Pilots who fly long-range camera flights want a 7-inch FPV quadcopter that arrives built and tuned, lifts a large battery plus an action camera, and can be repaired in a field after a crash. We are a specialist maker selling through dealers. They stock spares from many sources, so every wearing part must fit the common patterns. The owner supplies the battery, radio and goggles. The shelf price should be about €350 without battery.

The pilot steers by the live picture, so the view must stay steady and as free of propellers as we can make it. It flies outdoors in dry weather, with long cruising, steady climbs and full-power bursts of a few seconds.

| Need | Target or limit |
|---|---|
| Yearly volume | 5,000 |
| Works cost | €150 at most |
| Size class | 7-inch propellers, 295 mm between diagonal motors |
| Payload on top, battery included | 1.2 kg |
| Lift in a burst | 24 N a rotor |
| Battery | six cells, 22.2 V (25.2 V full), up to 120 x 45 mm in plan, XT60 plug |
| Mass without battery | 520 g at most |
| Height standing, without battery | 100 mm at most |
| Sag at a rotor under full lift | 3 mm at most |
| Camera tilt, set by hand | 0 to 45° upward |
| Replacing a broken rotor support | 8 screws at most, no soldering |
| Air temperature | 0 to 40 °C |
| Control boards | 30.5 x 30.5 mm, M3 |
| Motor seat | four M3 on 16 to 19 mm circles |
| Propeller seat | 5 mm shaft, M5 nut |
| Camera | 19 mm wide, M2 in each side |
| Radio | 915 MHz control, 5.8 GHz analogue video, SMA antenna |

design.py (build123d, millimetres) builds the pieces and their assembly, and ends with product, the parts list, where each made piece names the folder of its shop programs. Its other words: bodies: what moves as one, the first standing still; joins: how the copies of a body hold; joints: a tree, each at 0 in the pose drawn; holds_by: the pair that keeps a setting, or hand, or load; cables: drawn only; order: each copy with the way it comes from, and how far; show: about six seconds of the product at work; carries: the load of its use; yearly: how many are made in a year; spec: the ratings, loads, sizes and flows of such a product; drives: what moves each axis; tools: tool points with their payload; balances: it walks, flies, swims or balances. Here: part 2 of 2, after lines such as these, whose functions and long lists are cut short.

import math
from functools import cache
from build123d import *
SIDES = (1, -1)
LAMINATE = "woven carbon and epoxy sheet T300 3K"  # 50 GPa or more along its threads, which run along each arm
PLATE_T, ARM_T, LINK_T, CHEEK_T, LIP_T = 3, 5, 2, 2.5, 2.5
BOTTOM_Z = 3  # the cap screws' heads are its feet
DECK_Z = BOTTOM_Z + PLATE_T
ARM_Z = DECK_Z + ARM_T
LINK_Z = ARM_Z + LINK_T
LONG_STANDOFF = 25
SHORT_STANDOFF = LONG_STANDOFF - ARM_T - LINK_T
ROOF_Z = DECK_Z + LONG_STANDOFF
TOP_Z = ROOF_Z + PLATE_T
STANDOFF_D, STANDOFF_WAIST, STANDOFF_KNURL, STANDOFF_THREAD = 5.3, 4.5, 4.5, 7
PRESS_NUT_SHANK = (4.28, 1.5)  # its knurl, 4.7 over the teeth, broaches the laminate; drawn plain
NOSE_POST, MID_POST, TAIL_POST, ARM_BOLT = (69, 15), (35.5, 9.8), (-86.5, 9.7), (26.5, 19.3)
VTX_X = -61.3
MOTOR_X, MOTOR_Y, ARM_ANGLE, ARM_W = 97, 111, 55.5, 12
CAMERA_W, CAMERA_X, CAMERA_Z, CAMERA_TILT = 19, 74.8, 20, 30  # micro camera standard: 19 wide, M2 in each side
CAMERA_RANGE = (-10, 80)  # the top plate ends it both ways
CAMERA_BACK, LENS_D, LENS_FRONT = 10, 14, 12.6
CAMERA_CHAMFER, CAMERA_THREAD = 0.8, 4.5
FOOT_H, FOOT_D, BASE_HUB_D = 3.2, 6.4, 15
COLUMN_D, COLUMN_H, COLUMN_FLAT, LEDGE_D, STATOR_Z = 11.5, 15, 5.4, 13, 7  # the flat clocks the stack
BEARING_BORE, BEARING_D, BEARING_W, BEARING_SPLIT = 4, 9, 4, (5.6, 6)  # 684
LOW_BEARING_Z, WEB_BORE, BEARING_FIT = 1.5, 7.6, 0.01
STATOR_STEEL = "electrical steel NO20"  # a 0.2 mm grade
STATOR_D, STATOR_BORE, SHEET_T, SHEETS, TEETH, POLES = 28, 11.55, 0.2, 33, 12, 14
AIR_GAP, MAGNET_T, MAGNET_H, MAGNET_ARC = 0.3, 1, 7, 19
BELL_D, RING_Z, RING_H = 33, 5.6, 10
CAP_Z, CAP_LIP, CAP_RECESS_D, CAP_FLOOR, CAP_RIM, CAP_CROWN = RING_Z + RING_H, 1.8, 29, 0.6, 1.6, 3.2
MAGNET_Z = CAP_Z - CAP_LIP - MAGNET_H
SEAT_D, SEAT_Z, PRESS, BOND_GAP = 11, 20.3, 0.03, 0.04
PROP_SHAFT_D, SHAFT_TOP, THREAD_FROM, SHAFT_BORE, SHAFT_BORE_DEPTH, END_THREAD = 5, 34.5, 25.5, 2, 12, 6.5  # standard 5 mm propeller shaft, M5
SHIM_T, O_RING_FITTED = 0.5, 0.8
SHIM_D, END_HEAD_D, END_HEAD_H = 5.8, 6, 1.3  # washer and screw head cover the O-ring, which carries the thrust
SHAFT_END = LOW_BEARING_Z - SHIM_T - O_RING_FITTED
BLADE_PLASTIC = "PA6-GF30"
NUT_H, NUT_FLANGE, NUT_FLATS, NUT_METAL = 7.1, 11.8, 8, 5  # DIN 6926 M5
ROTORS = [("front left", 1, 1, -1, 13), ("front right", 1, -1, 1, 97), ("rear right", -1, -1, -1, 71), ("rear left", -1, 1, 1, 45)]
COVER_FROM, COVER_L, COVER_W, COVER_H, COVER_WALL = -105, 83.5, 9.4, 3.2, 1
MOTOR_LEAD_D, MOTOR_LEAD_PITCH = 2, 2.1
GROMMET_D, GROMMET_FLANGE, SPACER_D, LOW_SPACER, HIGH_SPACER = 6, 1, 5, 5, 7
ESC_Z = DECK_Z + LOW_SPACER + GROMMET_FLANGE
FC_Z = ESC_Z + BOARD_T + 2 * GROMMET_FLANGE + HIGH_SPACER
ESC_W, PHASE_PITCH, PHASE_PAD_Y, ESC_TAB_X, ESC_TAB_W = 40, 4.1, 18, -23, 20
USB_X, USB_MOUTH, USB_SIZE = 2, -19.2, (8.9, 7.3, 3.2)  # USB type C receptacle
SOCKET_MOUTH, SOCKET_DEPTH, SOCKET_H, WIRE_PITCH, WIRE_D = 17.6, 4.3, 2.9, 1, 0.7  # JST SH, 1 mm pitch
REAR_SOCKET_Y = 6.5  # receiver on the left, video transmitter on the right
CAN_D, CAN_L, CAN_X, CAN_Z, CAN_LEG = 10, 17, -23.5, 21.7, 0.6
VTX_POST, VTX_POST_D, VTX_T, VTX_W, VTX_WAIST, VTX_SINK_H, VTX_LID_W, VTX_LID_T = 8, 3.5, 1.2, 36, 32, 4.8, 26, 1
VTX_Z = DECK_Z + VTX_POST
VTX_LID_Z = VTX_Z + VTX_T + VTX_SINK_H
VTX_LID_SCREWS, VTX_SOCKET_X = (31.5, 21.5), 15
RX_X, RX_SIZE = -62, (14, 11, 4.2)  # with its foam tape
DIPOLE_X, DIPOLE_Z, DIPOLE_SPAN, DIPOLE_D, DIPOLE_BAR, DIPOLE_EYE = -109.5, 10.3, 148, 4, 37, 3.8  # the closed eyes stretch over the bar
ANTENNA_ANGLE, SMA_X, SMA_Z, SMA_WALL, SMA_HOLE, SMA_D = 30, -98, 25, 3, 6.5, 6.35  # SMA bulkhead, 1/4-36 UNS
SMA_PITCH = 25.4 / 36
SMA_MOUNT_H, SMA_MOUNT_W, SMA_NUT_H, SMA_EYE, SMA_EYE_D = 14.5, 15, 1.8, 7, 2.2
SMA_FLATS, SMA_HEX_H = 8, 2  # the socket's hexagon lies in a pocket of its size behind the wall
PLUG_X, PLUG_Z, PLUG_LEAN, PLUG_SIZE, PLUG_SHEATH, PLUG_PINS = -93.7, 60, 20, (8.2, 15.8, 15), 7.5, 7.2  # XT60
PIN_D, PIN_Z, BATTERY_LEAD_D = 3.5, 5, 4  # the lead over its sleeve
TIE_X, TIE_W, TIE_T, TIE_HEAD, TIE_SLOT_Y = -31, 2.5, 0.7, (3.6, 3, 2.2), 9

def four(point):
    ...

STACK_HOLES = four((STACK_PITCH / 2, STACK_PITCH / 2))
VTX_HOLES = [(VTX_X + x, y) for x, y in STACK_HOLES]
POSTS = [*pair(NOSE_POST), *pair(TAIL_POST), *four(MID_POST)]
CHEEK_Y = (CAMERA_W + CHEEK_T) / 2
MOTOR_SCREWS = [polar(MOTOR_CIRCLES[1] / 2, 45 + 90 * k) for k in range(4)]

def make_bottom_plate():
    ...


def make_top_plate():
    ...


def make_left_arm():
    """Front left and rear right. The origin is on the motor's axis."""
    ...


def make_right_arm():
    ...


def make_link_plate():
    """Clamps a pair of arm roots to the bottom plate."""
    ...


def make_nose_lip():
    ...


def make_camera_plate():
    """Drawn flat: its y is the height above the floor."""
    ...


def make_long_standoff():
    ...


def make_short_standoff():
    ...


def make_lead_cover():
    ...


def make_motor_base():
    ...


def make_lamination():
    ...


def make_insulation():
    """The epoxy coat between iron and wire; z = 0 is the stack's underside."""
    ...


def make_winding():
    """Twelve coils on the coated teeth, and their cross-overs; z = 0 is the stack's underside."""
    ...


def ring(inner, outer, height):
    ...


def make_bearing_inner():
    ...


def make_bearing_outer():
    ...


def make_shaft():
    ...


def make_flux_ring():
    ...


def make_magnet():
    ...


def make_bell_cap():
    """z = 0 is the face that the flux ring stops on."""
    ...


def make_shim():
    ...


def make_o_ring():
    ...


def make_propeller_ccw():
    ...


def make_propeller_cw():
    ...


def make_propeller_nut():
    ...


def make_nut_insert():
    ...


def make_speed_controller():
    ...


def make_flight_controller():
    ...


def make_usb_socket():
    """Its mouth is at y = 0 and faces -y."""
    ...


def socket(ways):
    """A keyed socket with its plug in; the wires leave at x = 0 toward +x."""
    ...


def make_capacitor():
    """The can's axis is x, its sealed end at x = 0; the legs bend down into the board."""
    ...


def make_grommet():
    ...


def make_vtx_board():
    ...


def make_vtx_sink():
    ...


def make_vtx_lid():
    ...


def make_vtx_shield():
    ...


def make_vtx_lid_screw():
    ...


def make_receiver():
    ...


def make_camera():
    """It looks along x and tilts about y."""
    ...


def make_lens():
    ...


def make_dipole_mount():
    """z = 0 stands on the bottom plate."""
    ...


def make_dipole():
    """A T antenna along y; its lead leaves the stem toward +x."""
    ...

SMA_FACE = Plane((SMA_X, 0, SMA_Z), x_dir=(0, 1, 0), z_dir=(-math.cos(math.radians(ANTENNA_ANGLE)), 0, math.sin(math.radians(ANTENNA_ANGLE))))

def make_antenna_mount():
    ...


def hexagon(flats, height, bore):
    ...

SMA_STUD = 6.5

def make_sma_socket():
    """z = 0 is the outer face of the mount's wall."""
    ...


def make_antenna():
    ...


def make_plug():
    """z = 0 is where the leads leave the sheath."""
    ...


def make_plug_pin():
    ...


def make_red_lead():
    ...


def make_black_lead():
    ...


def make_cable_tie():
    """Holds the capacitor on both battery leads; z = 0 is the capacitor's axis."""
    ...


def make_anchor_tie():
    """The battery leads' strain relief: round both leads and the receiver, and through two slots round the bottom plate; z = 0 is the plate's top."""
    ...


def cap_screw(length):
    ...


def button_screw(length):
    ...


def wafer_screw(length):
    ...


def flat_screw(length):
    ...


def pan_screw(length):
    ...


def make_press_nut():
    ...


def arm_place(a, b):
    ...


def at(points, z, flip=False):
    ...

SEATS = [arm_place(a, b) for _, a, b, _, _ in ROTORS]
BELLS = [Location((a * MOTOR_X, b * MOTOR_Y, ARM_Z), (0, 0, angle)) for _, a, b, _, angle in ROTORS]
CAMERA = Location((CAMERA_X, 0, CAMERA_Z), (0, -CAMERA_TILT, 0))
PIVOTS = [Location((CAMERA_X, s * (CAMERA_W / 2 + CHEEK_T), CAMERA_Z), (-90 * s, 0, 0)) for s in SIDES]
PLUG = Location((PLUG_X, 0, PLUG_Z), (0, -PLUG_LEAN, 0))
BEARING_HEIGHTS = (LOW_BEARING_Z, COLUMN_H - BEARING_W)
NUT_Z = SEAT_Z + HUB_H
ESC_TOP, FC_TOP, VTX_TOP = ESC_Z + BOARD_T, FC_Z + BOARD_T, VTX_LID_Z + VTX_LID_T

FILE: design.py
BUNDLE_Z = ESC_TOP + BATTERY_LEAD_D / 2 + 0.2

if __name__ == "__main__":
    left_arm, right_arm, link, cheek, cover = make_left_arm(), make_right_arm(), make_link_plate(), make_camera_plate(), make_lead_cover()
    long_post, short_post, press_nut = make_long_standoff(), make_short_standoff(), make_press_nut()
    base, lamination, insulation, winding, inner, outer = make_motor_base(), make_lamination(), make_insulation(), make_winding(), make_bearing_inner(), make_bearing_outer()
    shaft, cap, band, magnet, shim, o_ring = make_shaft(), make_bell_cap(), make_flux_ring(), make_magnet(), make_shim(), make_o_ring()
    cw, ccw, prop_nut, insert = make_propeller_cw(), make_propeller_ccw(), make_propeller_nut(), make_nut_insert()
    grommet, low_spacer, high_spacer, stack_nut = make_grommet(), ring(3, SPACER_D, LOW_SPACER), ring(3.2, SPACER_D, HIGH_SPACER), hexagon(5.5, 2.4, 3)
    vtx_post, lid_screw, pin, socket_8, socket_5 = ring(2, VTX_POST_D, VTX_POST), make_vtx_lid_screw(), make_plug_pin(), socket(8), socket(5)
    m3x5, m3x8, m3x12, m3x16, m3x25, tail_screw = wafer_screw(5), button_screw(8), cap_screw(12), cap_screw(16), cap_screw(25), cap_screw(8)
    flat_8, flat_10, m2x4, m2x6 = flat_screw(8), flat_screw(10), pan_screw(4), pan_screw(6)

    assembly = Compound(children=[
        Pos(0, 0, BOTTOM_Z) * make_bottom_plate(),  # Bottom plate-1
        Pos(0, 0, ROOF_Z) * make_top_plate(),  # Top plate-1
        Pos(0, 0, BOTTOM_Z - LIP_T) * make_nose_lip(),  # Nose lip-1
        *[p * Pos(0, 0, -ARM_T) * left_arm for p in SEATS[0::2]],  # Left arm
        *[p * Pos(0, 0, -ARM_T) * right_arm for p in SEATS[1::2]],  # Right arm
        *[Location((0, 0, ARM_Z), (0, 0, angle)) * link for angle in (0, 180)],  # Link plate
        *[Location((0, s * CHEEK_Y + CHEEK_T / 2, 0), (90, 0, 0)) * cheek for s in SIDES],  # Camera plate
        *[p * long_post for p in at(POSTS[:4], DECK_Z)],  # Long standoff
        *[p * short_post for p in at(POSTS[4:], LINK_Z)],  # Short standoff
        *[p * press_nut for p in at(four(ARM_BOLT), LINK_Z)],  # Press nut
        *[p * m3x12 for p in at(four(ARM_BOLT), BOTTOM_Z, True)],  # Arm screw
        *[p * m3x16 for p in at(POSTS[4:], BOTTOM_Z, True)],  # Root screw
        *[p * flat_10 for p in at(POSTS[:2], BOTTOM_Z - LIP_T, True)],  # Nose screw
        *[p * tail_screw for p in at(POSTS[2:4], BOTTOM_Z, True)],  # Tail screw
        *[p * flat_8 for p in at(POSTS, TOP_Z)],  # Top screw
        *[p * Pos(COVER_FROM, 0, 0) * cover for p in SEATS],  # Lead cover
        *[p * base for p in SEATS],  # Motor base
        *[p * q * m3x8 for p in SEATS for q in at(MOTOR_SCREWS, -ARM_T, True)],  # Motor screw
        *[p * Pos(0, 0, STATOR_Z + k * SHEET_T) * lamination for p in SEATS for k in range(SHEETS)],  # Stator lamination
        *[p * Pos(0, 0, STATOR_Z) * insulation for p in SEATS],  # Stator insulation
        *[p * Pos(0, 0, STATOR_Z) * winding for p in SEATS],  # Stator winding
        *[p * Pos(0, 0, z) * outer for p in SEATS for z in BEARING_HEIGHTS],  # Bearing outer ring
        *[p * Pos(0, 0, z) * inner for p in BELLS for z in BEARING_HEIGHTS],  # Bearing inner ring
        *[p * shaft for p in BELLS],  # Motor shaft
        *[p * Pos(0, 0, CAP_Z) * cap for p in BELLS],  # Bell cap
        *[p * Pos(0, 0, RING_Z) * band for p in BELLS],  # Flux ring
        *[p * Location((0, 0, MAGNET_Z), (0, 0, k * 360 / POLES - MAGNET_ARC / 2)) * magnet for p in BELLS for k in range(POLES)],  # Rotor magnet
        *[p * Pos(0, 0, LOW_BEARING_Z - SHIM_T) * shim for p in BELLS],  # Shaft washer
        *[p * Pos(0, 0, SHAFT_END + O_RING_FITTED / 2) * o_ring for p in BELLS],  # Shaft O-ring
        *[p * Location((0, 0, SHAFT_END), (180, 0, 0)) * m3x5 for p in BELLS],  # End screw
        *[p * Pos(0, 0, SEAT_Z) * cw for p in BELLS[0::2]],  # Propeller CW
        *[p * Pos(0, 0, SEAT_Z) * ccw for p in BELLS[1::2]],  # Propeller CCW
        *[p * Pos(0, 0, NUT_Z) * prop_nut for p in BELLS],  # Propeller nut
        *[p * Pos(0, 0, NUT_Z + NUT_METAL) * insert for p in BELLS],  # Nut insert
        *[p * m3x25 for p in at(STACK_HOLES, BOTTOM_Z, True)],  # Stack screw
        *[p * low_spacer for p in at(STACK_HOLES, DECK_Z)],  # Low spacer
        *[p * high_spacer for p in at(STACK_HOLES, ESC_TOP + GROMMET_FLANGE)],  # High spacer
        *[p * grommet for z in (ESC_Z, FC_Z) for p in at(STACK_HOLES, z)],  # Grommet
        *[p * stack_nut for p in at(STACK_HOLES, FC_TOP + GROMMET_FLANGE)],  # Stack nut
        Pos(0, 0, ESC_Z) * make_speed_controller(),  # Speed controller-1
        Pos(CAN_X, 0, CAN_Z) * make_capacitor(),  # Capacitor-1
        Pos(0, 0, FC_Z) * make_flight_controller(),  # Flight controller-1
        Pos(USB_X, USB_MOUTH, FC_TOP) * make_usb_socket(),  # USB socket-1
        Pos(SOCKET_MOUTH, 0, ESC_TOP) * socket_8,  # Harness socket-1
        Location((SOCKET_MOUTH, 0, FC_Z), (180, 0, 0)) * socket_8,  # Harness socket-2
        Pos(SOCKET_MOUTH, 0, FC_TOP) * socket(3),  # Camera socket-1
        Location((-SOCKET_MOUTH, REAR_SOCKET_Y, FC_TOP), (0, 0, 180)) * socket(4),  # Radio socket-1
        Location((-SOCKET_MOUTH, -REAR_SOCKET_Y, FC_TOP), (0, 0, 180)) * socket_5,  # Video socket-1
        *[p * vtx_post for p in at(VTX_HOLES, DECK_Z)],  # Transmitter post
        *[p * m2x6 for p in at(VTX_HOLES, BOTTOM_Z, True)],  # Post screw
        *[p * m2x4 for p in at(VTX_HOLES, VTX_Z + VTX_T)],  # Transmitter screw
        Pos(VTX_X, 0, VTX_Z) * make_vtx_board(),  # Transmitter board-1
        Pos(VTX_X, 0, VTX_Z + VTX_T) * make_vtx_sink(),  # Transmitter heat sink-1
        Pos(VTX_X, 0, VTX_LID_Z) * make_vtx_lid(),  # Transmitter lid-1
        Pos(VTX_X, 0, VTX_TOP) * make_vtx_shield(),  # Transmitter shield-1
        Pos(VTX_X + VTX_SOCKET_X, 0, VTX_TOP) * socket_5,  # Transmitter socket-1
        *[Pos(VTX_X + x / 2, y / 2, VTX_TOP) * lid_screw for x, y in four(VTX_LID_SCREWS)],  # Transmitter lid screw
        Pos(RX_X, 0, DECK_Z) * make_receiver(),  # Receiver-1
        CAMERA * make_camera(),  # Camera-1
        CAMERA * Pos(LENS_FRONT - 1.2, 0, 0) * make_lens(),  # Camera lens-1
        *[p * m2x6 for p in PIVOTS],  # Camera screw
        Pos(0, 0, DECK_Z) * make_dipole_mount(),  # Dipole mount-1
        Pos(DIPOLE_X, 0, DIPOLE_Z) * make_dipole(),  # Dipole-1
        Pos(0, 0, ROOF_Z) * make_antenna_mount(),  # Antenna mount-1
        SMA_FACE.location * make_sma_socket(),  # SMA socket-1
        SMA_FACE.location * hexagon(SMA_FLATS, SMA_NUT_H, SMA_D),  # SMA nut-1
        SMA_FACE.location * make_antenna(),  # Video antenna-1
        PLUG * make_plug(),  # Battery plug-1
        *[PLUG * Pos(0, s * PLUG_PINS / 2, PIN_Z) * pin for s in SIDES],  # Plug pin
        make_red_lead(),  # Red battery lead-1
        make_black_lead(),  # Black battery lead-1
        Pos(TIE_X, 0, CAN_Z) * make_cable_tie(),  # Cable tie-1
        Pos(RX_X, 0, DECK_Z) * make_anchor_tie(),  # Anchor tie-1
    ])


# ================================================================ product
def copies(name, count, first=1):
    return [f"{name}-{k}" for k in range(first, first + count)]


def of_motor(name, k, each=1):
    return copies(name, each, k * each + 1)


def thread(male, d, pitch, start, end):
    return {"male": male, "d": d, "pitch": pitch, "from": list(start), "to": list(end)}


def made(folder, material, finish, **more):
    return {"folder": folder, "material": material, "finish": finish, **more}


def bought(name, material, finish, grams, **more):
    return {"bought": name, "material": material, "finish": finish, "grams": grams, **more}


def standard(name, finish="blackened steel"):
    return {"bought": name, "finish": finish}


def post_threads(length):
    return [thread(False, 3, 0.5, (0, 0, 0), (0, 0, STANDOFF_THREAD)), thread(False, 3, 0.5, (0, 0, length), (0, 0, length - STANDOFF_THREAD))]


def flat_head(length, grams):
    return bought(f"countersunk socket screw DIN 7991 M3x{length}", "steel", "blackened steel", grams, threads=[thread(True, 3, 0.5, (0, 0, -1.5), (0, 0, -length))])


CARBON, BLACK, SMOKE, ANODISED, GUNMETAL = "#2b2b2e plastic", "#1f1f21 plastic", "#3e3c3c plastic", "black anodised", "dark grey anodised"
VTX_NAME = "video transmitter 5.8 GHz 1.6 W, 7 to 26 V, with heat sink"
CAMERA_NAME = "analog FPV micro camera 19 x 19 with M2 brass inserts, 5 V 0.6 W"
NUT_NAME, PLUG_NAME, TIE_NAME = "flanged nylon-insert nut DIN 6926 M5", "battery plug XT60H male, 60 A", "cable tie 2.5 x 100, nylon, 80 N, cut flush"

PIECES = {
    "Bottom plate": made("bottom_plate", LAMINATE, CARBON),
    "Top plate": made("top_plate", LAMINATE, CARBON),
    "Nose lip": made("nose_lip", LAMINATE, CARBON),
    "Left arm": made("left_arm", LAMINATE, CARBON),
    "Right arm": made("right_arm", LAMINATE, CARBON),
    "Link plate": made("link_plate", LAMINATE, CARBON),
    "Camera plate": made("camera_plate", LAMINATE, CARBON),
    "Long standoff": made("long_standoff", "aluminium 6061-T6", GUNMETAL, threads=post_threads(LONG_STANDOFF)),
    "Short standoff": made("short_standoff", "aluminium 6061-T6", GUNMETAL, threads=post_threads(SHORT_STANDOFF)),
    "Lead cover": made("lead_cover", "PVC", BLACK),
    "Motor base": made("motor_base", "aluminium 7075-T6", ANODISED, threads=[thread(False, 3, 0.5, (x, y, 0), (x, y, FOOT_H)) for x, y in MOTOR_SCREWS]),
    "Stator lamination": made("lamination", STATOR_STEEL, "blackened steel"),
    "Motor shaft": made("motor_shaft", "stainless steel 420", "stainless steel", threads=[
        thread(True, 5, 0.8, (0, 0, SHAFT_TOP), (0, 0, THREAD_FROM)), thread(False, 3, 0.5, (0, 0, SHAFT_END), (0, 0, SHAFT_END + END_THREAD))]),
    "Bell cap": made("bell_cap", "aluminium 7075-T6", ANODISED),
    "Flux ring": made("flux_ring", "mild steel S235", "blackened steel"),
    "Propeller CW": made("propeller_cw", BLADE_PLASTIC, SMOKE),
    "Propeller CCW": made("propeller_ccw", BLADE_PLASTIC, SMOKE),
    "Dipole mount": made("dipole_mount", "TPU", BLACK),
    "Antenna mount": made("antenna_mount", "TPU", BLACK),
    "Speed controller": made("speed_controller", "FR4", BLACK),
    "Flight controller": made("flight_controller", "FR4", BLACK),
    "Stator insulation": bought("insulating epoxy resin, class H, cured on the stack 0.15 thick", "resin", "#23402f plastic", 0.4),
    "Stator winding": bought("enamelled copper wire 0.55, class 200, 12 coils of 11 turns in delta, 1350 KV", "copper", "copper", 10),
    "Rotor magnet": bought("arc magnet N52SH 5 x 7 x 1", "neodymium", "nickel", 0.26),
    "Bearing outer ring": {"bought": "BEARING 684"},
    "Bearing inner ring": {"bought": "BEARING 684"},
    "Shaft washer": bought(f"brass shim washer {BEARING_BORE} x {SHIM_D} x {SHIM_T}", "brass", "brass", 0.06),
    "Shaft O-ring": {"bought": "ORING 4x1"},
    "End screw": bought(f"wafer head socket screw M3x5, head {END_HEAD_D} x {END_HEAD_H}", "steel", "blackened steel", 0.5, threads=[thread(True, 3, 0.5, (0, 0, 0), (0, 0, -5))]),
    "Motor screw": standard("ISO7380 M3x8"),
    "Propeller nut": bought(NUT_NAME, "steel", "blackened steel", 1.7, threads=[thread(False, 5, 0.8, (0, 0, 0), (0, 0, NUT_METAL))]),
    "Nut insert": bought(NUT_NAME, "PA6", "white plastic", 0.04),
    "Press nut": bought("knurled broaching nut M3 for a 4.2 hole in laminate", "steel", "blackened steel", 0.35, threads=[thread(False, 3, 0.5, (0, 0, 1.5), (0, 0, -PRESS_NUT_SHANK[1]))]),
    "Arm screw": standard("ISO4762 M3x12"),
    "Root screw": standard("ISO4762 M3x16"),
    "Tail screw": standard("ISO4762 M3x8"),
    "Stack screw": bought("socket cap screw M3x25, threaded to the head", "steel", "blackened steel", 1.5, threads=[thread(True, 3, 0.5, (0, 0, 0), (0, 0, -25))]),
    "Nose screw": flat_head(10, 0.55),
    "Top screw": flat_head(8, 0.45),
    "Low spacer": bought(f"round standoff M3 x {LOW_SPACER}, tapped through", "aluminium", ANODISED, 0.17, threads=[thread(False, 3, 0.5, (0, 0, 0), (0, 0, LOW_SPACER))]),
    "High spacer": bought(f"round spacer M3 x {HIGH_SPACER}, bore 3.2, outside 5, nylon", "PA6", BLACK, 0.1),
    "Grommet": bought("silicone damping grommet M3 for a 4 mm hole", "silicone", "black rubber", 0.06),
    "Stack nut": standard("ISO4032 M3"),
    "Capacitor": bought("electrolytic capacitor 1000 uF 35 V, low ESR, 10 x 17, legs sleeved", "aluminium", "#1d3a2c plastic", 2.5),
    "USB socket": bought("USB-C receptacle, 16 pins", "stainless steel", "brass", 0.7),
    "Harness socket": bought("JST SH socket and plug, 8 ways", "PA6", "white plastic", 0.3),
    "Camera socket": bought("JST SH socket and plug, 3 ways", "PA6", "white plastic", 0.15),
    "Radio socket": bought("JST SH socket and plug, 4 ways", "PA6", "white plastic", 0.2),
    "Video socket": bought("JST SH socket and plug, 5 ways", "PA6", "white plastic", 0.2),
    "Transmitter post": bought("round standoff M2 x 8, tapped through", "aluminium", ANODISED, 0.15, threads=[thread(False, 2, 0.4, (0, 0, 0), (0, 0, VTX_POST))]),
    "Post screw": standard("ISO7045 M2x6"),
    "Transmitter screw": standard("ISO7045 M2x4", "zinc steel"),
    "Transmitter board": bought(VTX_NAME, "FR4", "#5a4f2c plastic", 5),
    "Transmitter heat sink": bought(VTX_NAME, "aluminium", ANODISED, 8),
    "Transmitter lid": bought(VTX_NAME, "FR4", BLACK, 2),
    "Transmitter shield": bought(VTX_NAME, "brass", "brass", 1),
    "Transmitter socket": bought(VTX_NAME, "PA6", "white plastic", 0.2),
    "Transmitter lid screw": bought(VTX_NAME, "steel", "zinc steel", 0.05),  # only its head is drawn
    "Receiver": bought("ExpressLRS receiver 915 MHz, 5 V 0.5 W, in shrink sleeve, on foam tape", "FR4", BLACK, 1.2),
    "Camera": bought(CAMERA_NAME, "ABS", BLACK, 7.5, threads=[thread(False, 2, 0.4, (0, s * CAMERA_W / 2, 0), (0, s * (CAMERA_W / 2 - CAMERA_THREAD), 0)) for s in SIDES]),
    "Camera lens": bought(CAMERA_NAME, "glass", "#3a3016 plastic", 0.01),
    "Camera screw": bought("pan head screw M2x6 with nylon locking patch", "steel", "blackened steel", 0.2, threads=[thread(True, 2, 0.4, (0, 0, 0), (0, 0, -6))]),

    "Dipole": bought("T dipole antenna 915 MHz", "PVC", BLACK, 3.4),
    "SMA socket": bought("SMA bulkhead socket for RG178", "brass", "brass", 2.8, threads=[thread(True, SMA_D, SMA_PITCH, (0, 0, -SMA_WALL), (0, 0, SMA_STUD))]),
    "SMA nut": bought("SMA panel nut 1/4-36", "brass", "brass", 0.4, threads=[thread(False, SMA_D, SMA_PITCH, (0, 0, 0), (0, 0, SMA_NUT_H))]),
    "Video antenna": bought("video antenna 5.8 GHz RHCP, SMA", "ABS", BLACK, 9, threads=[thread(False, SMA_D, SMA_PITCH, (0, 0, SMA_NUT_H + 0.2), (0, 0, SMA_STUD))]),
    "Battery plug": bought(PLUG_NAME, "PA6", BLACK, 3),
    "Plug pin": bought(PLUG_NAME, "brass", "brass", 1.5),
    "Red battery lead": bought("fine-strand PTFE wire 12 AWG, 3.0 outside, 130 long, in red polyolefin shrink sleeve, 4.0 outside", "copper", "red plastic", 5.3),  # both leads bend; drawn stiff
    "Black battery lead": bought("fine-strand PTFE wire 12 AWG, 3.0 outside, 130 long, in black polyolefin shrink sleeve, 4.0 outside", "copper", BLACK, 5.3),
    "Cable tie": bought(TIE_NAME, "PA6", BLACK, 0.15),
    "Anchor tie": bought(TIE_NAME, "PA6", BLACK, 0.15),
}

ARMS = ["Left arm-1", "Right arm-1", "Left arm-2", "Right arm-2"]
PROPELLERS = ["Propeller CW-1", "Propeller CCW-1", "Propeller CW-2", "Propeller CCW-2"]
TRANSMITTER = ["Transmitter board-1", "Transmitter heat sink-1", "Transmitter lid-1", "Transmitter shield-1", "Transmitter socket-1", *copies("Transmitter lid screw", 4)]
BATTERY_LEADS = ["Red battery lead-1", "Black battery lead-1"]
FC_SOCKETS = ["USB socket-1", "Camera socket-1", "Radio socket-1", "Video socket-1", "Harness socket-2"]


def rotor_body(k):
    singles = ["Motor shaft", "Bell cap", "Flux ring", "Shaft washer", "Shaft O-ring", "End screw", "Propeller nut", "Nut insert"]
    return [*[f"{name}-{k + 1}" for name in singles], PROPELLERS[k], *of_motor("Rotor magnet", k, POLES), *of_motor("Bearing inner ring", k, 2)]


def motor_joins(k):
    n, sheets = k + 1, of_motor("Stator lamination", k, SHEETS)
    return [*[[sheet, f"Motor base-{n}", "glue"] for sheet in sheets], [f"Stator insulation-{n}", sheets[-1], "glue"], [f"Stator winding-{n}", f"Stator insulation-{n}", "tie"],
            *[[race, f"Motor base-{n}", "press"] for race in of_motor("Bearing outer ring", k, 2)],
            [f"Motor shaft-{n}", f"Bell cap-{n}", "press"], [f"Bell cap-{n}", f"Flux ring-{n}", "glue"],
            *[[pole, f"Flux ring-{n}", "glue"] for pole in of_motor("Rotor magnet", k, POLES)], [f"Nut insert-{n}", f"Propeller nut-{n}", "crimp"],
            [f"Lead cover-{n}", ARMS[k], "glue"]]  # double-sided tape


THREAD_LOCKED = [(copies("End screw", 4), copies("Motor shaft", 4)), (copies("Motor screw", 16), [base for base in copies("Motor base", 4) for _ in MOTOR_SCREWS]),
                 (copies("Arm screw", 4), copies("Press nut", 4)), (copies("Root screw", 4), copies("Short standoff", 4)),
                 ([*copies("Nose screw", 2), *copies("Tail screw", 2)], copies("Long standoff", 4)), (copies("Stack screw", 4), copies("Stack nut", 4))]


def put(names, way=(0, 0, 1), travel=40, **more):
    return {"put": [names] if isinstance(names, str) else names, "from": list(way), "travel": travel, **more}


BELOW, AFT = (0, 0, -1), tuple(SMA_FACE.z_dir)


def motor_groups(k):
    n = k + 1
    (low_outer, high_outer), (low_inner, high_inner) = of_motor("Bearing outer ring", k, 2), of_motor("Bearing inner ring", k, 2)
    # The magnets go up between the cap's teeth until they seat. The finished bell is balanced to G6.3 with a dab of putty, which is not drawn
    return [{"group": f"stator {n}", "steps": [{"put": [f"Motor base-{n}"]}, *[put(sheet, travel=12) for sheet in of_motor("Stator lamination", k, SHEETS)],
                                               {"put": [f"Stator insulation-{n}"], "in_place": "poured"}, {"put": [f"Stator winding-{n}"], "in_place": "wound"},
                                               put([low_outer, low_inner], BELOW, 10), put([high_outer, high_inner], travel=10)]},
            {"group": f"bell {n}", "steps": [{"put": [f"Bell cap-{n}"]}, put(f"Motor shaft-{n}", BELOW, 25), put(f"Flux ring-{n}", BELOW, 20), put(of_motor("Rotor magnet", k, POLES), BELOW, 20)]}]


ORDER = [
    *[group for k in range(4) for group in motor_groups(k)],
    *[{"group": f"link {n}", "steps": [{"put": [f"Link plate-{n}"]}, put(copies("Press nut", 2, 2 * n - 1), travel=5)]} for n in (1, 2)],
    {"group": "speed controller", "steps": [{"put": ["Speed controller-1"]}, put("Harness socket-1", travel=5), put(copies("Grommet", 4), travel=6), put(BATTERY_LEADS, travel=10),
                                            put(["Battery plug-1", *copies("Plug pin", 2)], Plane(PLUG).z_dir, 10), put("Capacitor-1", travel=15), {"put": ["Cable tie-1"], "in_place": "tied"}]},
    {"group": "flight controller", "steps": [{"put": ["Flight controller-1"]}, put(FC_SOCKETS[:4], travel=5), put(FC_SOCKETS[4:], BELOW, 5), put(copies("Grommet", 4, 5), travel=6)]},
    {"group": "camera", "steps": [{"put": ["Camera-1", "Camera lens-1"]}, *[put(f"{name}-{n}", (0, s, 0), 10) for n, s in enumerate(SIDES, 1) for name in ("Camera plate", "Camera screw")]]},
    # The soft mount's eyes are threaded over the dipole's springy wires, and its prongs are spread over the ends of the bar
    {"group": "dipole", "steps": [{"put": ["Dipole-1"]}, {"put": ["Dipole mount-1"], "in_place": "threaded"}]},
    {"group": "antenna socket", "steps": [{"put": ["Antenna mount-1"]}, put("SMA socket-1", [-v for v in AFT], 25), put("SMA nut-1", AFT, 10)]},
    {"put": ["Bottom plate-1"]},
    *[put(arm, travel=10) for arm in ARMS], put(["@link 1"], travel=10), put(["@link 2"], travel=10), put(copies("Arm screw", 4), BELOW, 15),
    put(copies("Root screw", 4), BELOW, 20), put(copies("Short standoff", 4), travel=10),
    put("Nose lip-1", BELOW, 10), put([*copies("Nose screw", 2), *copies("Tail screw", 2)], BELOW, 15), put(copies("Long standoff", 4), travel=10),
    *[put(f"@stator {n}") for n in range(1, 5)], put(copies("Motor screw", 16), BELOW, 12),
    *[put(f"@bell {n}") for n in range(1, 5)], put(copies("Shaft washer", 4), BELOW, 12), put(copies("Shaft O-ring", 4), BELOW, 12), put(copies("End screw", 4), BELOW, 15),
    put(copies("Lead cover", 4), travel=10),
    put("Receiver-1"), put("@dipole"), put("@antenna socket"),
    put(copies("Stack screw", 4), BELOW, 30), put(copies("Low spacer", 4)), put("@speed controller"), {"put": ["Anchor tie-1"], "in_place": "tied"},
    put(copies("High spacer", 4)), put("@flight controller"), put(copies("Stack nut", 4), travel=10),
    put(copies("Post screw", 4), BELOW, 10), put(copies("Transmitter post", 4), travel=10), put(TRANSMITTER), put(copies("Transmitter screw", 4), travel=10), put("@camera"),
    put("Top plate-1", (1, 0, 0), 0, path=[[0, 0, 6], [40, 0, 0], [0, 0, 60]]), put(copies("Top screw", 8), travel=12), put("Video antenna-1", AFT, 10),
    put(PROPELLERS, travel=20), *[put([f"Propeller nut-{n}", f"Nut insert-{n}"], travel=12) for n in range(1, 5)],
]


def cable(d, colour, stations, body="frame"):
    """stations: a point and a heading each."""
    return {"d": d, "finish": colour, "through": [[s[2] if len(s) > 2 else body, [round(v, 2) for v in s[0]], [round(v, 3) for v in Vector(s[1]).normalized()]] for s in stations]}


def motor_leads(a, b):
    """From under the coils, along the arm, between press nut and standoff, to the pads from the inside."""
    seat, leads, lie = arm_place(1, 1), [], MOTOR_LEAD_D / 2 + 0.1
    inward = Vector(-1, 0, 0).rotate(Axis.Z, ARM_ANGLE)
    for k in range(3):
        v = (1 - k) * MOTOR_LEAD_PITCH
        on_seat = lambda u, z: (seat * Pos(u, v, z)).position
        pad_x, turn_y = (2.5 - k) * PHASE_PITCH, 11.6 - k * MOTOR_LEAD_PITCH
        stations = [(on_seat(-9.7, 4), inward + Vector(0, 0, -0.8)), (on_seat(-17.5, lie), inward), (on_seat(COVER_FROM + COVER_L, lie), inward), (on_seat(COVER_FROM + 1, lie), inward),
                    (on_seat(-111, LINK_T + lie + 0.5), inward + Vector(0, 0, 0.35)), ((19, turn_y, ESC_TOP + 5.3), (-1, -0.1, 0)),
                    ((pad_x + 0.8, 12.8 - 0.5 * k, ESC_TOP + 3.8), (-0.35, 1, -0.4)), ((pad_x, PHASE_PAD_Y, ESC_TOP + lie), (0, 1, -0.45))]
        leads.append(cable(MOTOR_LEAD_D, "black rubber", [([a * p[0], b * p[1], p[2]], (a * w[0], b * w[1], w[2])) for p, w in (map(tuple, s) for s in stations)]))
    return leads


def harness(colours, stations, pitch=WIRE_PITCH):
    """Wires side by side; stations: the middle's point and heading, and the body if it isn't the frame."""
    middle = (len(colours) - 1) / 2
    return [cable(WIRE_D, f"{colour} plastic", [((x, y + (k - middle) * pitch, z), *more) for (x, y, z), *more in stations]) for k, colour in enumerate(colours)]


MOUTH, MID, OVER_CAN = SOCKET_MOUTH + 1.2, SOCKET_H / 2, CAN_Z + CAN_D / 2 + TIE_T + WIRE_D
BEHIND_CAN, UNDER_VTX = CAN_X - CAN_L - 1.4, VTX_Z - 1.5
FORE, BACK, RISE = (1, 0, 0), (-1, 0, 0), (0, 0, 1)
CAMERA_LEAD = (CAMERA * Pos(-CAMERA_BACK, 0, 4)).position
PIGTAIL = (SMA_FACE.location * Pos(0, 0, -SMA_WALL - 6)).position

# Battery rail: the owner's 6S pack, 22.2 V (25.2 V full), through the XT60 plug and two 12 AWG leads to the speed controller; 20 A in a hover with payload, 60 A climbing, where the flight controller limits it, 170 A for seconds.
#   A shunt in the minus lead measures it, and a 26 V suppressor and the capacitor keep the rail under the switches' 40 V.
# Motors: each on one 50 A channel of the speed controller, by three 18 AWG leads; 20 A lasting, 45 A at full speed, 55 A in a burst. They have no brake or encoder: the channel senses the idle phase.
#   Each channel reads the shunt's signal to limit the current, and its comparator cuts the bridge at 200 A in the battery rail.
# Harness, eight wires: battery rail (1 A), ground, the current signal, telemetry and four throttle signals, between speed controller and flight controller.
# 9 V, 1.5 A, from the flight controller: video transmitter (0.8 A), by five wires with two grounds, video and control; its pigtail goes to the SMA socket.
# 5 V, 1.5 A, from the flight controller: camera (0.12 A; three wires with video).
# 4.5 V, 0.5 A, through one diode from the 5 V and one from USB: receiver (0.1 A; four wires with serial data; its coaxial lead goes to the dipole) and the flight controller's 3.3 V.
# 3.3 V, 0.3 A, on each board: processors, gyroscope, barometer, overlay chip, log memory and the shunt's amplifier.
# Stop: the radio's disarm switch and loss of the link cut all four channels; the plug is the only isolator. There is no fuse; the flight controller watches the pack's voltage and current, and holds lasting current to 60 A and the motors to 22,000 rpm.
CABLES = [
    *[lead for _, a, b, _, _ in ROTORS for lead in motor_leads(a, b)],
    *harness(["black", "red", "green", "yellow", *["white"] * 4], [((MOUTH, 0, ESC_TOP + MID), FORE), ((MOUTH + 3.6, 0, (ESC_TOP + FC_Z) / 2), RISE), ((MOUTH, 0, FC_Z - MID), BACK)]),
    *harness(["black", "red", "yellow"], [((MOUTH, 0, FC_TOP + MID), FORE), ((33, 0, 27.5), FORE), ((45, 0, 19), (0.4, 0, -1)), ((53, 0, 10), FORE), (tuple(CAMERA_LEAD), Plane(CAMERA).x_dir, "camera")]),
    *harness(["black", "red", "black", "yellow", "green"], [((-MOUTH, -REAR_SOCKET_Y, FC_TOP + MID), BACK), ((-28, -3.5, OVER_CAN), (-1, 0.4, 0)), ((BEHIND_CAN + 2.8, -0.5, OVER_CAN), BACK),
                                                            ((BEHIND_CAN, 0, 25.3), BELOW), ((VTX_X + VTX_SOCKET_X + 1.2, 0, VTX_TOP + MID), BACK)]),
    *harness(["black", "red", "white", "green"], [((-MOUTH, REAR_SOCKET_Y, FC_TOP + MID), BACK), ((-28, 4.5, OVER_CAN), BACK), ((BEHIND_CAN + 2.8, 4.5, OVER_CAN), BACK), ((BEHIND_CAN, 4.5, 24), BELOW),
                                                  ((BEHIND_CAN, 0, 15), BELOW), ((-47, 0, 9.5), (-1, 0, -0.4)), ((RX_X + RX_SIZE[0] / 2, 0, DECK_Z + RX_SIZE[2] / 2), BACK)], 0.8),
    # The pigtail passes between the battery leads, and its slack lies in a loop under the transmitter
    cable(1.8, "#b98a6a plastic", [(tuple(PIGTAIL), [-v for v in AFT]), ((-84, 0, 15.3), (1, 0, -0.95)), ((-75, 2, UNDER_VTX - 0.5), (1, 0.45, 0)), ((RX_X, 6.5, UNDER_VTX), FORE),
                                   ((RX_X + 6.5, 0, UNDER_VTX), (0, -1, 0)), ((RX_X, -6.5, UNDER_VTX), BACK), ((-74, -6.5, VTX_Z - 0.9), BACK)]),
    cable(1.1, "black rubber", [((DIPOLE_X + 12.5, 0, DIPOLE_Z), FORE), ((-80, 0, DECK_Z + 2.5), (1, 0, -0.1)), ((RX_X - RX_SIZE[0] / 2, 0, DECK_Z + RX_SIZE[2] / 2), FORE)]),
]

PAYLOAD, RATED_TORQUE, PEAK_TORQUE, LOADED_RPM = 1.2, 0.14, 0.35, 22000  # at 20 A, and at 55 A, where the teeth saturate
THRUST = 24  # newtons a rotor at full speed, for seconds; about 10.5 at the lasting 0.14 N m

product = {
    "name": "7-inch FPV quadcopter",
    "yearly": 5000,
    "pieces": PIECES,
    "bodies": {"frame": [], **{f"{r[0]} rotor": rotor_body(k) for k, r in enumerate(ROTORS)}, "camera": ["Camera-1", "Camera lens-1", *copies("Camera screw", 2)]},
    "joins": [
        *[join for k in range(4) for join in motor_joins(k)],
        *[[f"Press nut-{k + 1}", f"Link plate-{k // 2 + 1}", "press"] for k in range(4)],
        *[[mount, post, "press"] for mount in ("Dipole mount-1", "Antenna mount-1") for post in copies("Long standoff", 2, 3)],
        ["Dipole-1", "Dipole mount-1", "press"],
        *[[cheek, "Bottom plate-1", "press"] for cheek in copies("Camera plate", 2)],
        ["Receiver-1", "Bottom plate-1", "glue"],  # double-sided foam tape
        ["Capacitor-1", "Speed controller-1", "solder"], ["Harness socket-1", "Speed controller-1", "solder"],
        *[[lead, end, "solder"] for n, lead in enumerate(BATTERY_LEADS, 1) for end in (f"Plug pin-{n}", "Speed controller-1")],
        *[[pin, "Battery plug-1", "press"] for pin in copies("Plug pin", 2)],
        *[["Cable tie-1", held, "tie"] for held in ("Capacitor-1", *BATTERY_LEADS)],
        *[["Anchor tie-1", held, "tie"] for held in ("Bottom plate-1", *BATTERY_LEADS)],
        *[[a, b, "glue"] for screws, nuts in THREAD_LOCKED for a, b in zip(screws, nuts)],
        *[[name, "Flight controller-1", "solder"] for name in FC_SOCKETS],
    ],
    "joints": [
        *[{"name": name, "type": "hinge", "on": "frame", "moves": f"{name} rotor", "at": [a * MOTOR_X, b * MOTOR_Y, ARM_Z + STATOR_Z], "axis": [0, 0, way]} for name, a, b, way, _ in ROTORS],
        {"name": "camera tilt", "type": "hinge", "on": "frame", "moves": "camera", "at": [CAMERA_X, 0, CAMERA_Z], "axis": [0, -1, 0], "range": [angle - CAMERA_TILT for angle in CAMERA_RANGE], "holds_by": ["Camera screw-1", "Camera plate-1"]},
    ],
    "drives": [{"joint": r[0], "by": [f"Stator winding-{k + 1}", f"Flux ring-{k + 1}"], "rated": RATED_TORQUE, "peak": PEAK_TORQUE, "speed": LOADED_RPM * 6, "brake": False} for k, r in enumerate(ROTORS)],
    "tools": [{"on": "Top plate-1", "at": [0, 0, TOP_Z], "payload_kg": PAYLOAD}],
    "carries": [{"on": ["Top plate-1"], "newtons": round(PAYLOAD * 9.81)}],
    "balances": True,
    "cables": CABLES,
    "order": ORDER,
    "show": [
        {"move": {"camera tilt": -CAMERA_TILT}, "seconds": 0.8},
        {"move": {"camera tilt": 10}, "seconds": 0.8},
        {"move": {r[0]: 360 for r in ROTORS}, "seconds": 1.2, "steady": True},
        {"move": {r[0]: 2880 for r in ROTORS}, "seconds": 3.2, "steady": True},
    ],
    "spec": {"grams": 470, "volts": 22.2, "loads": [{"on": "Motor base-1", "newtons": THRUST, "way": [0, 0, 1]}]},
}
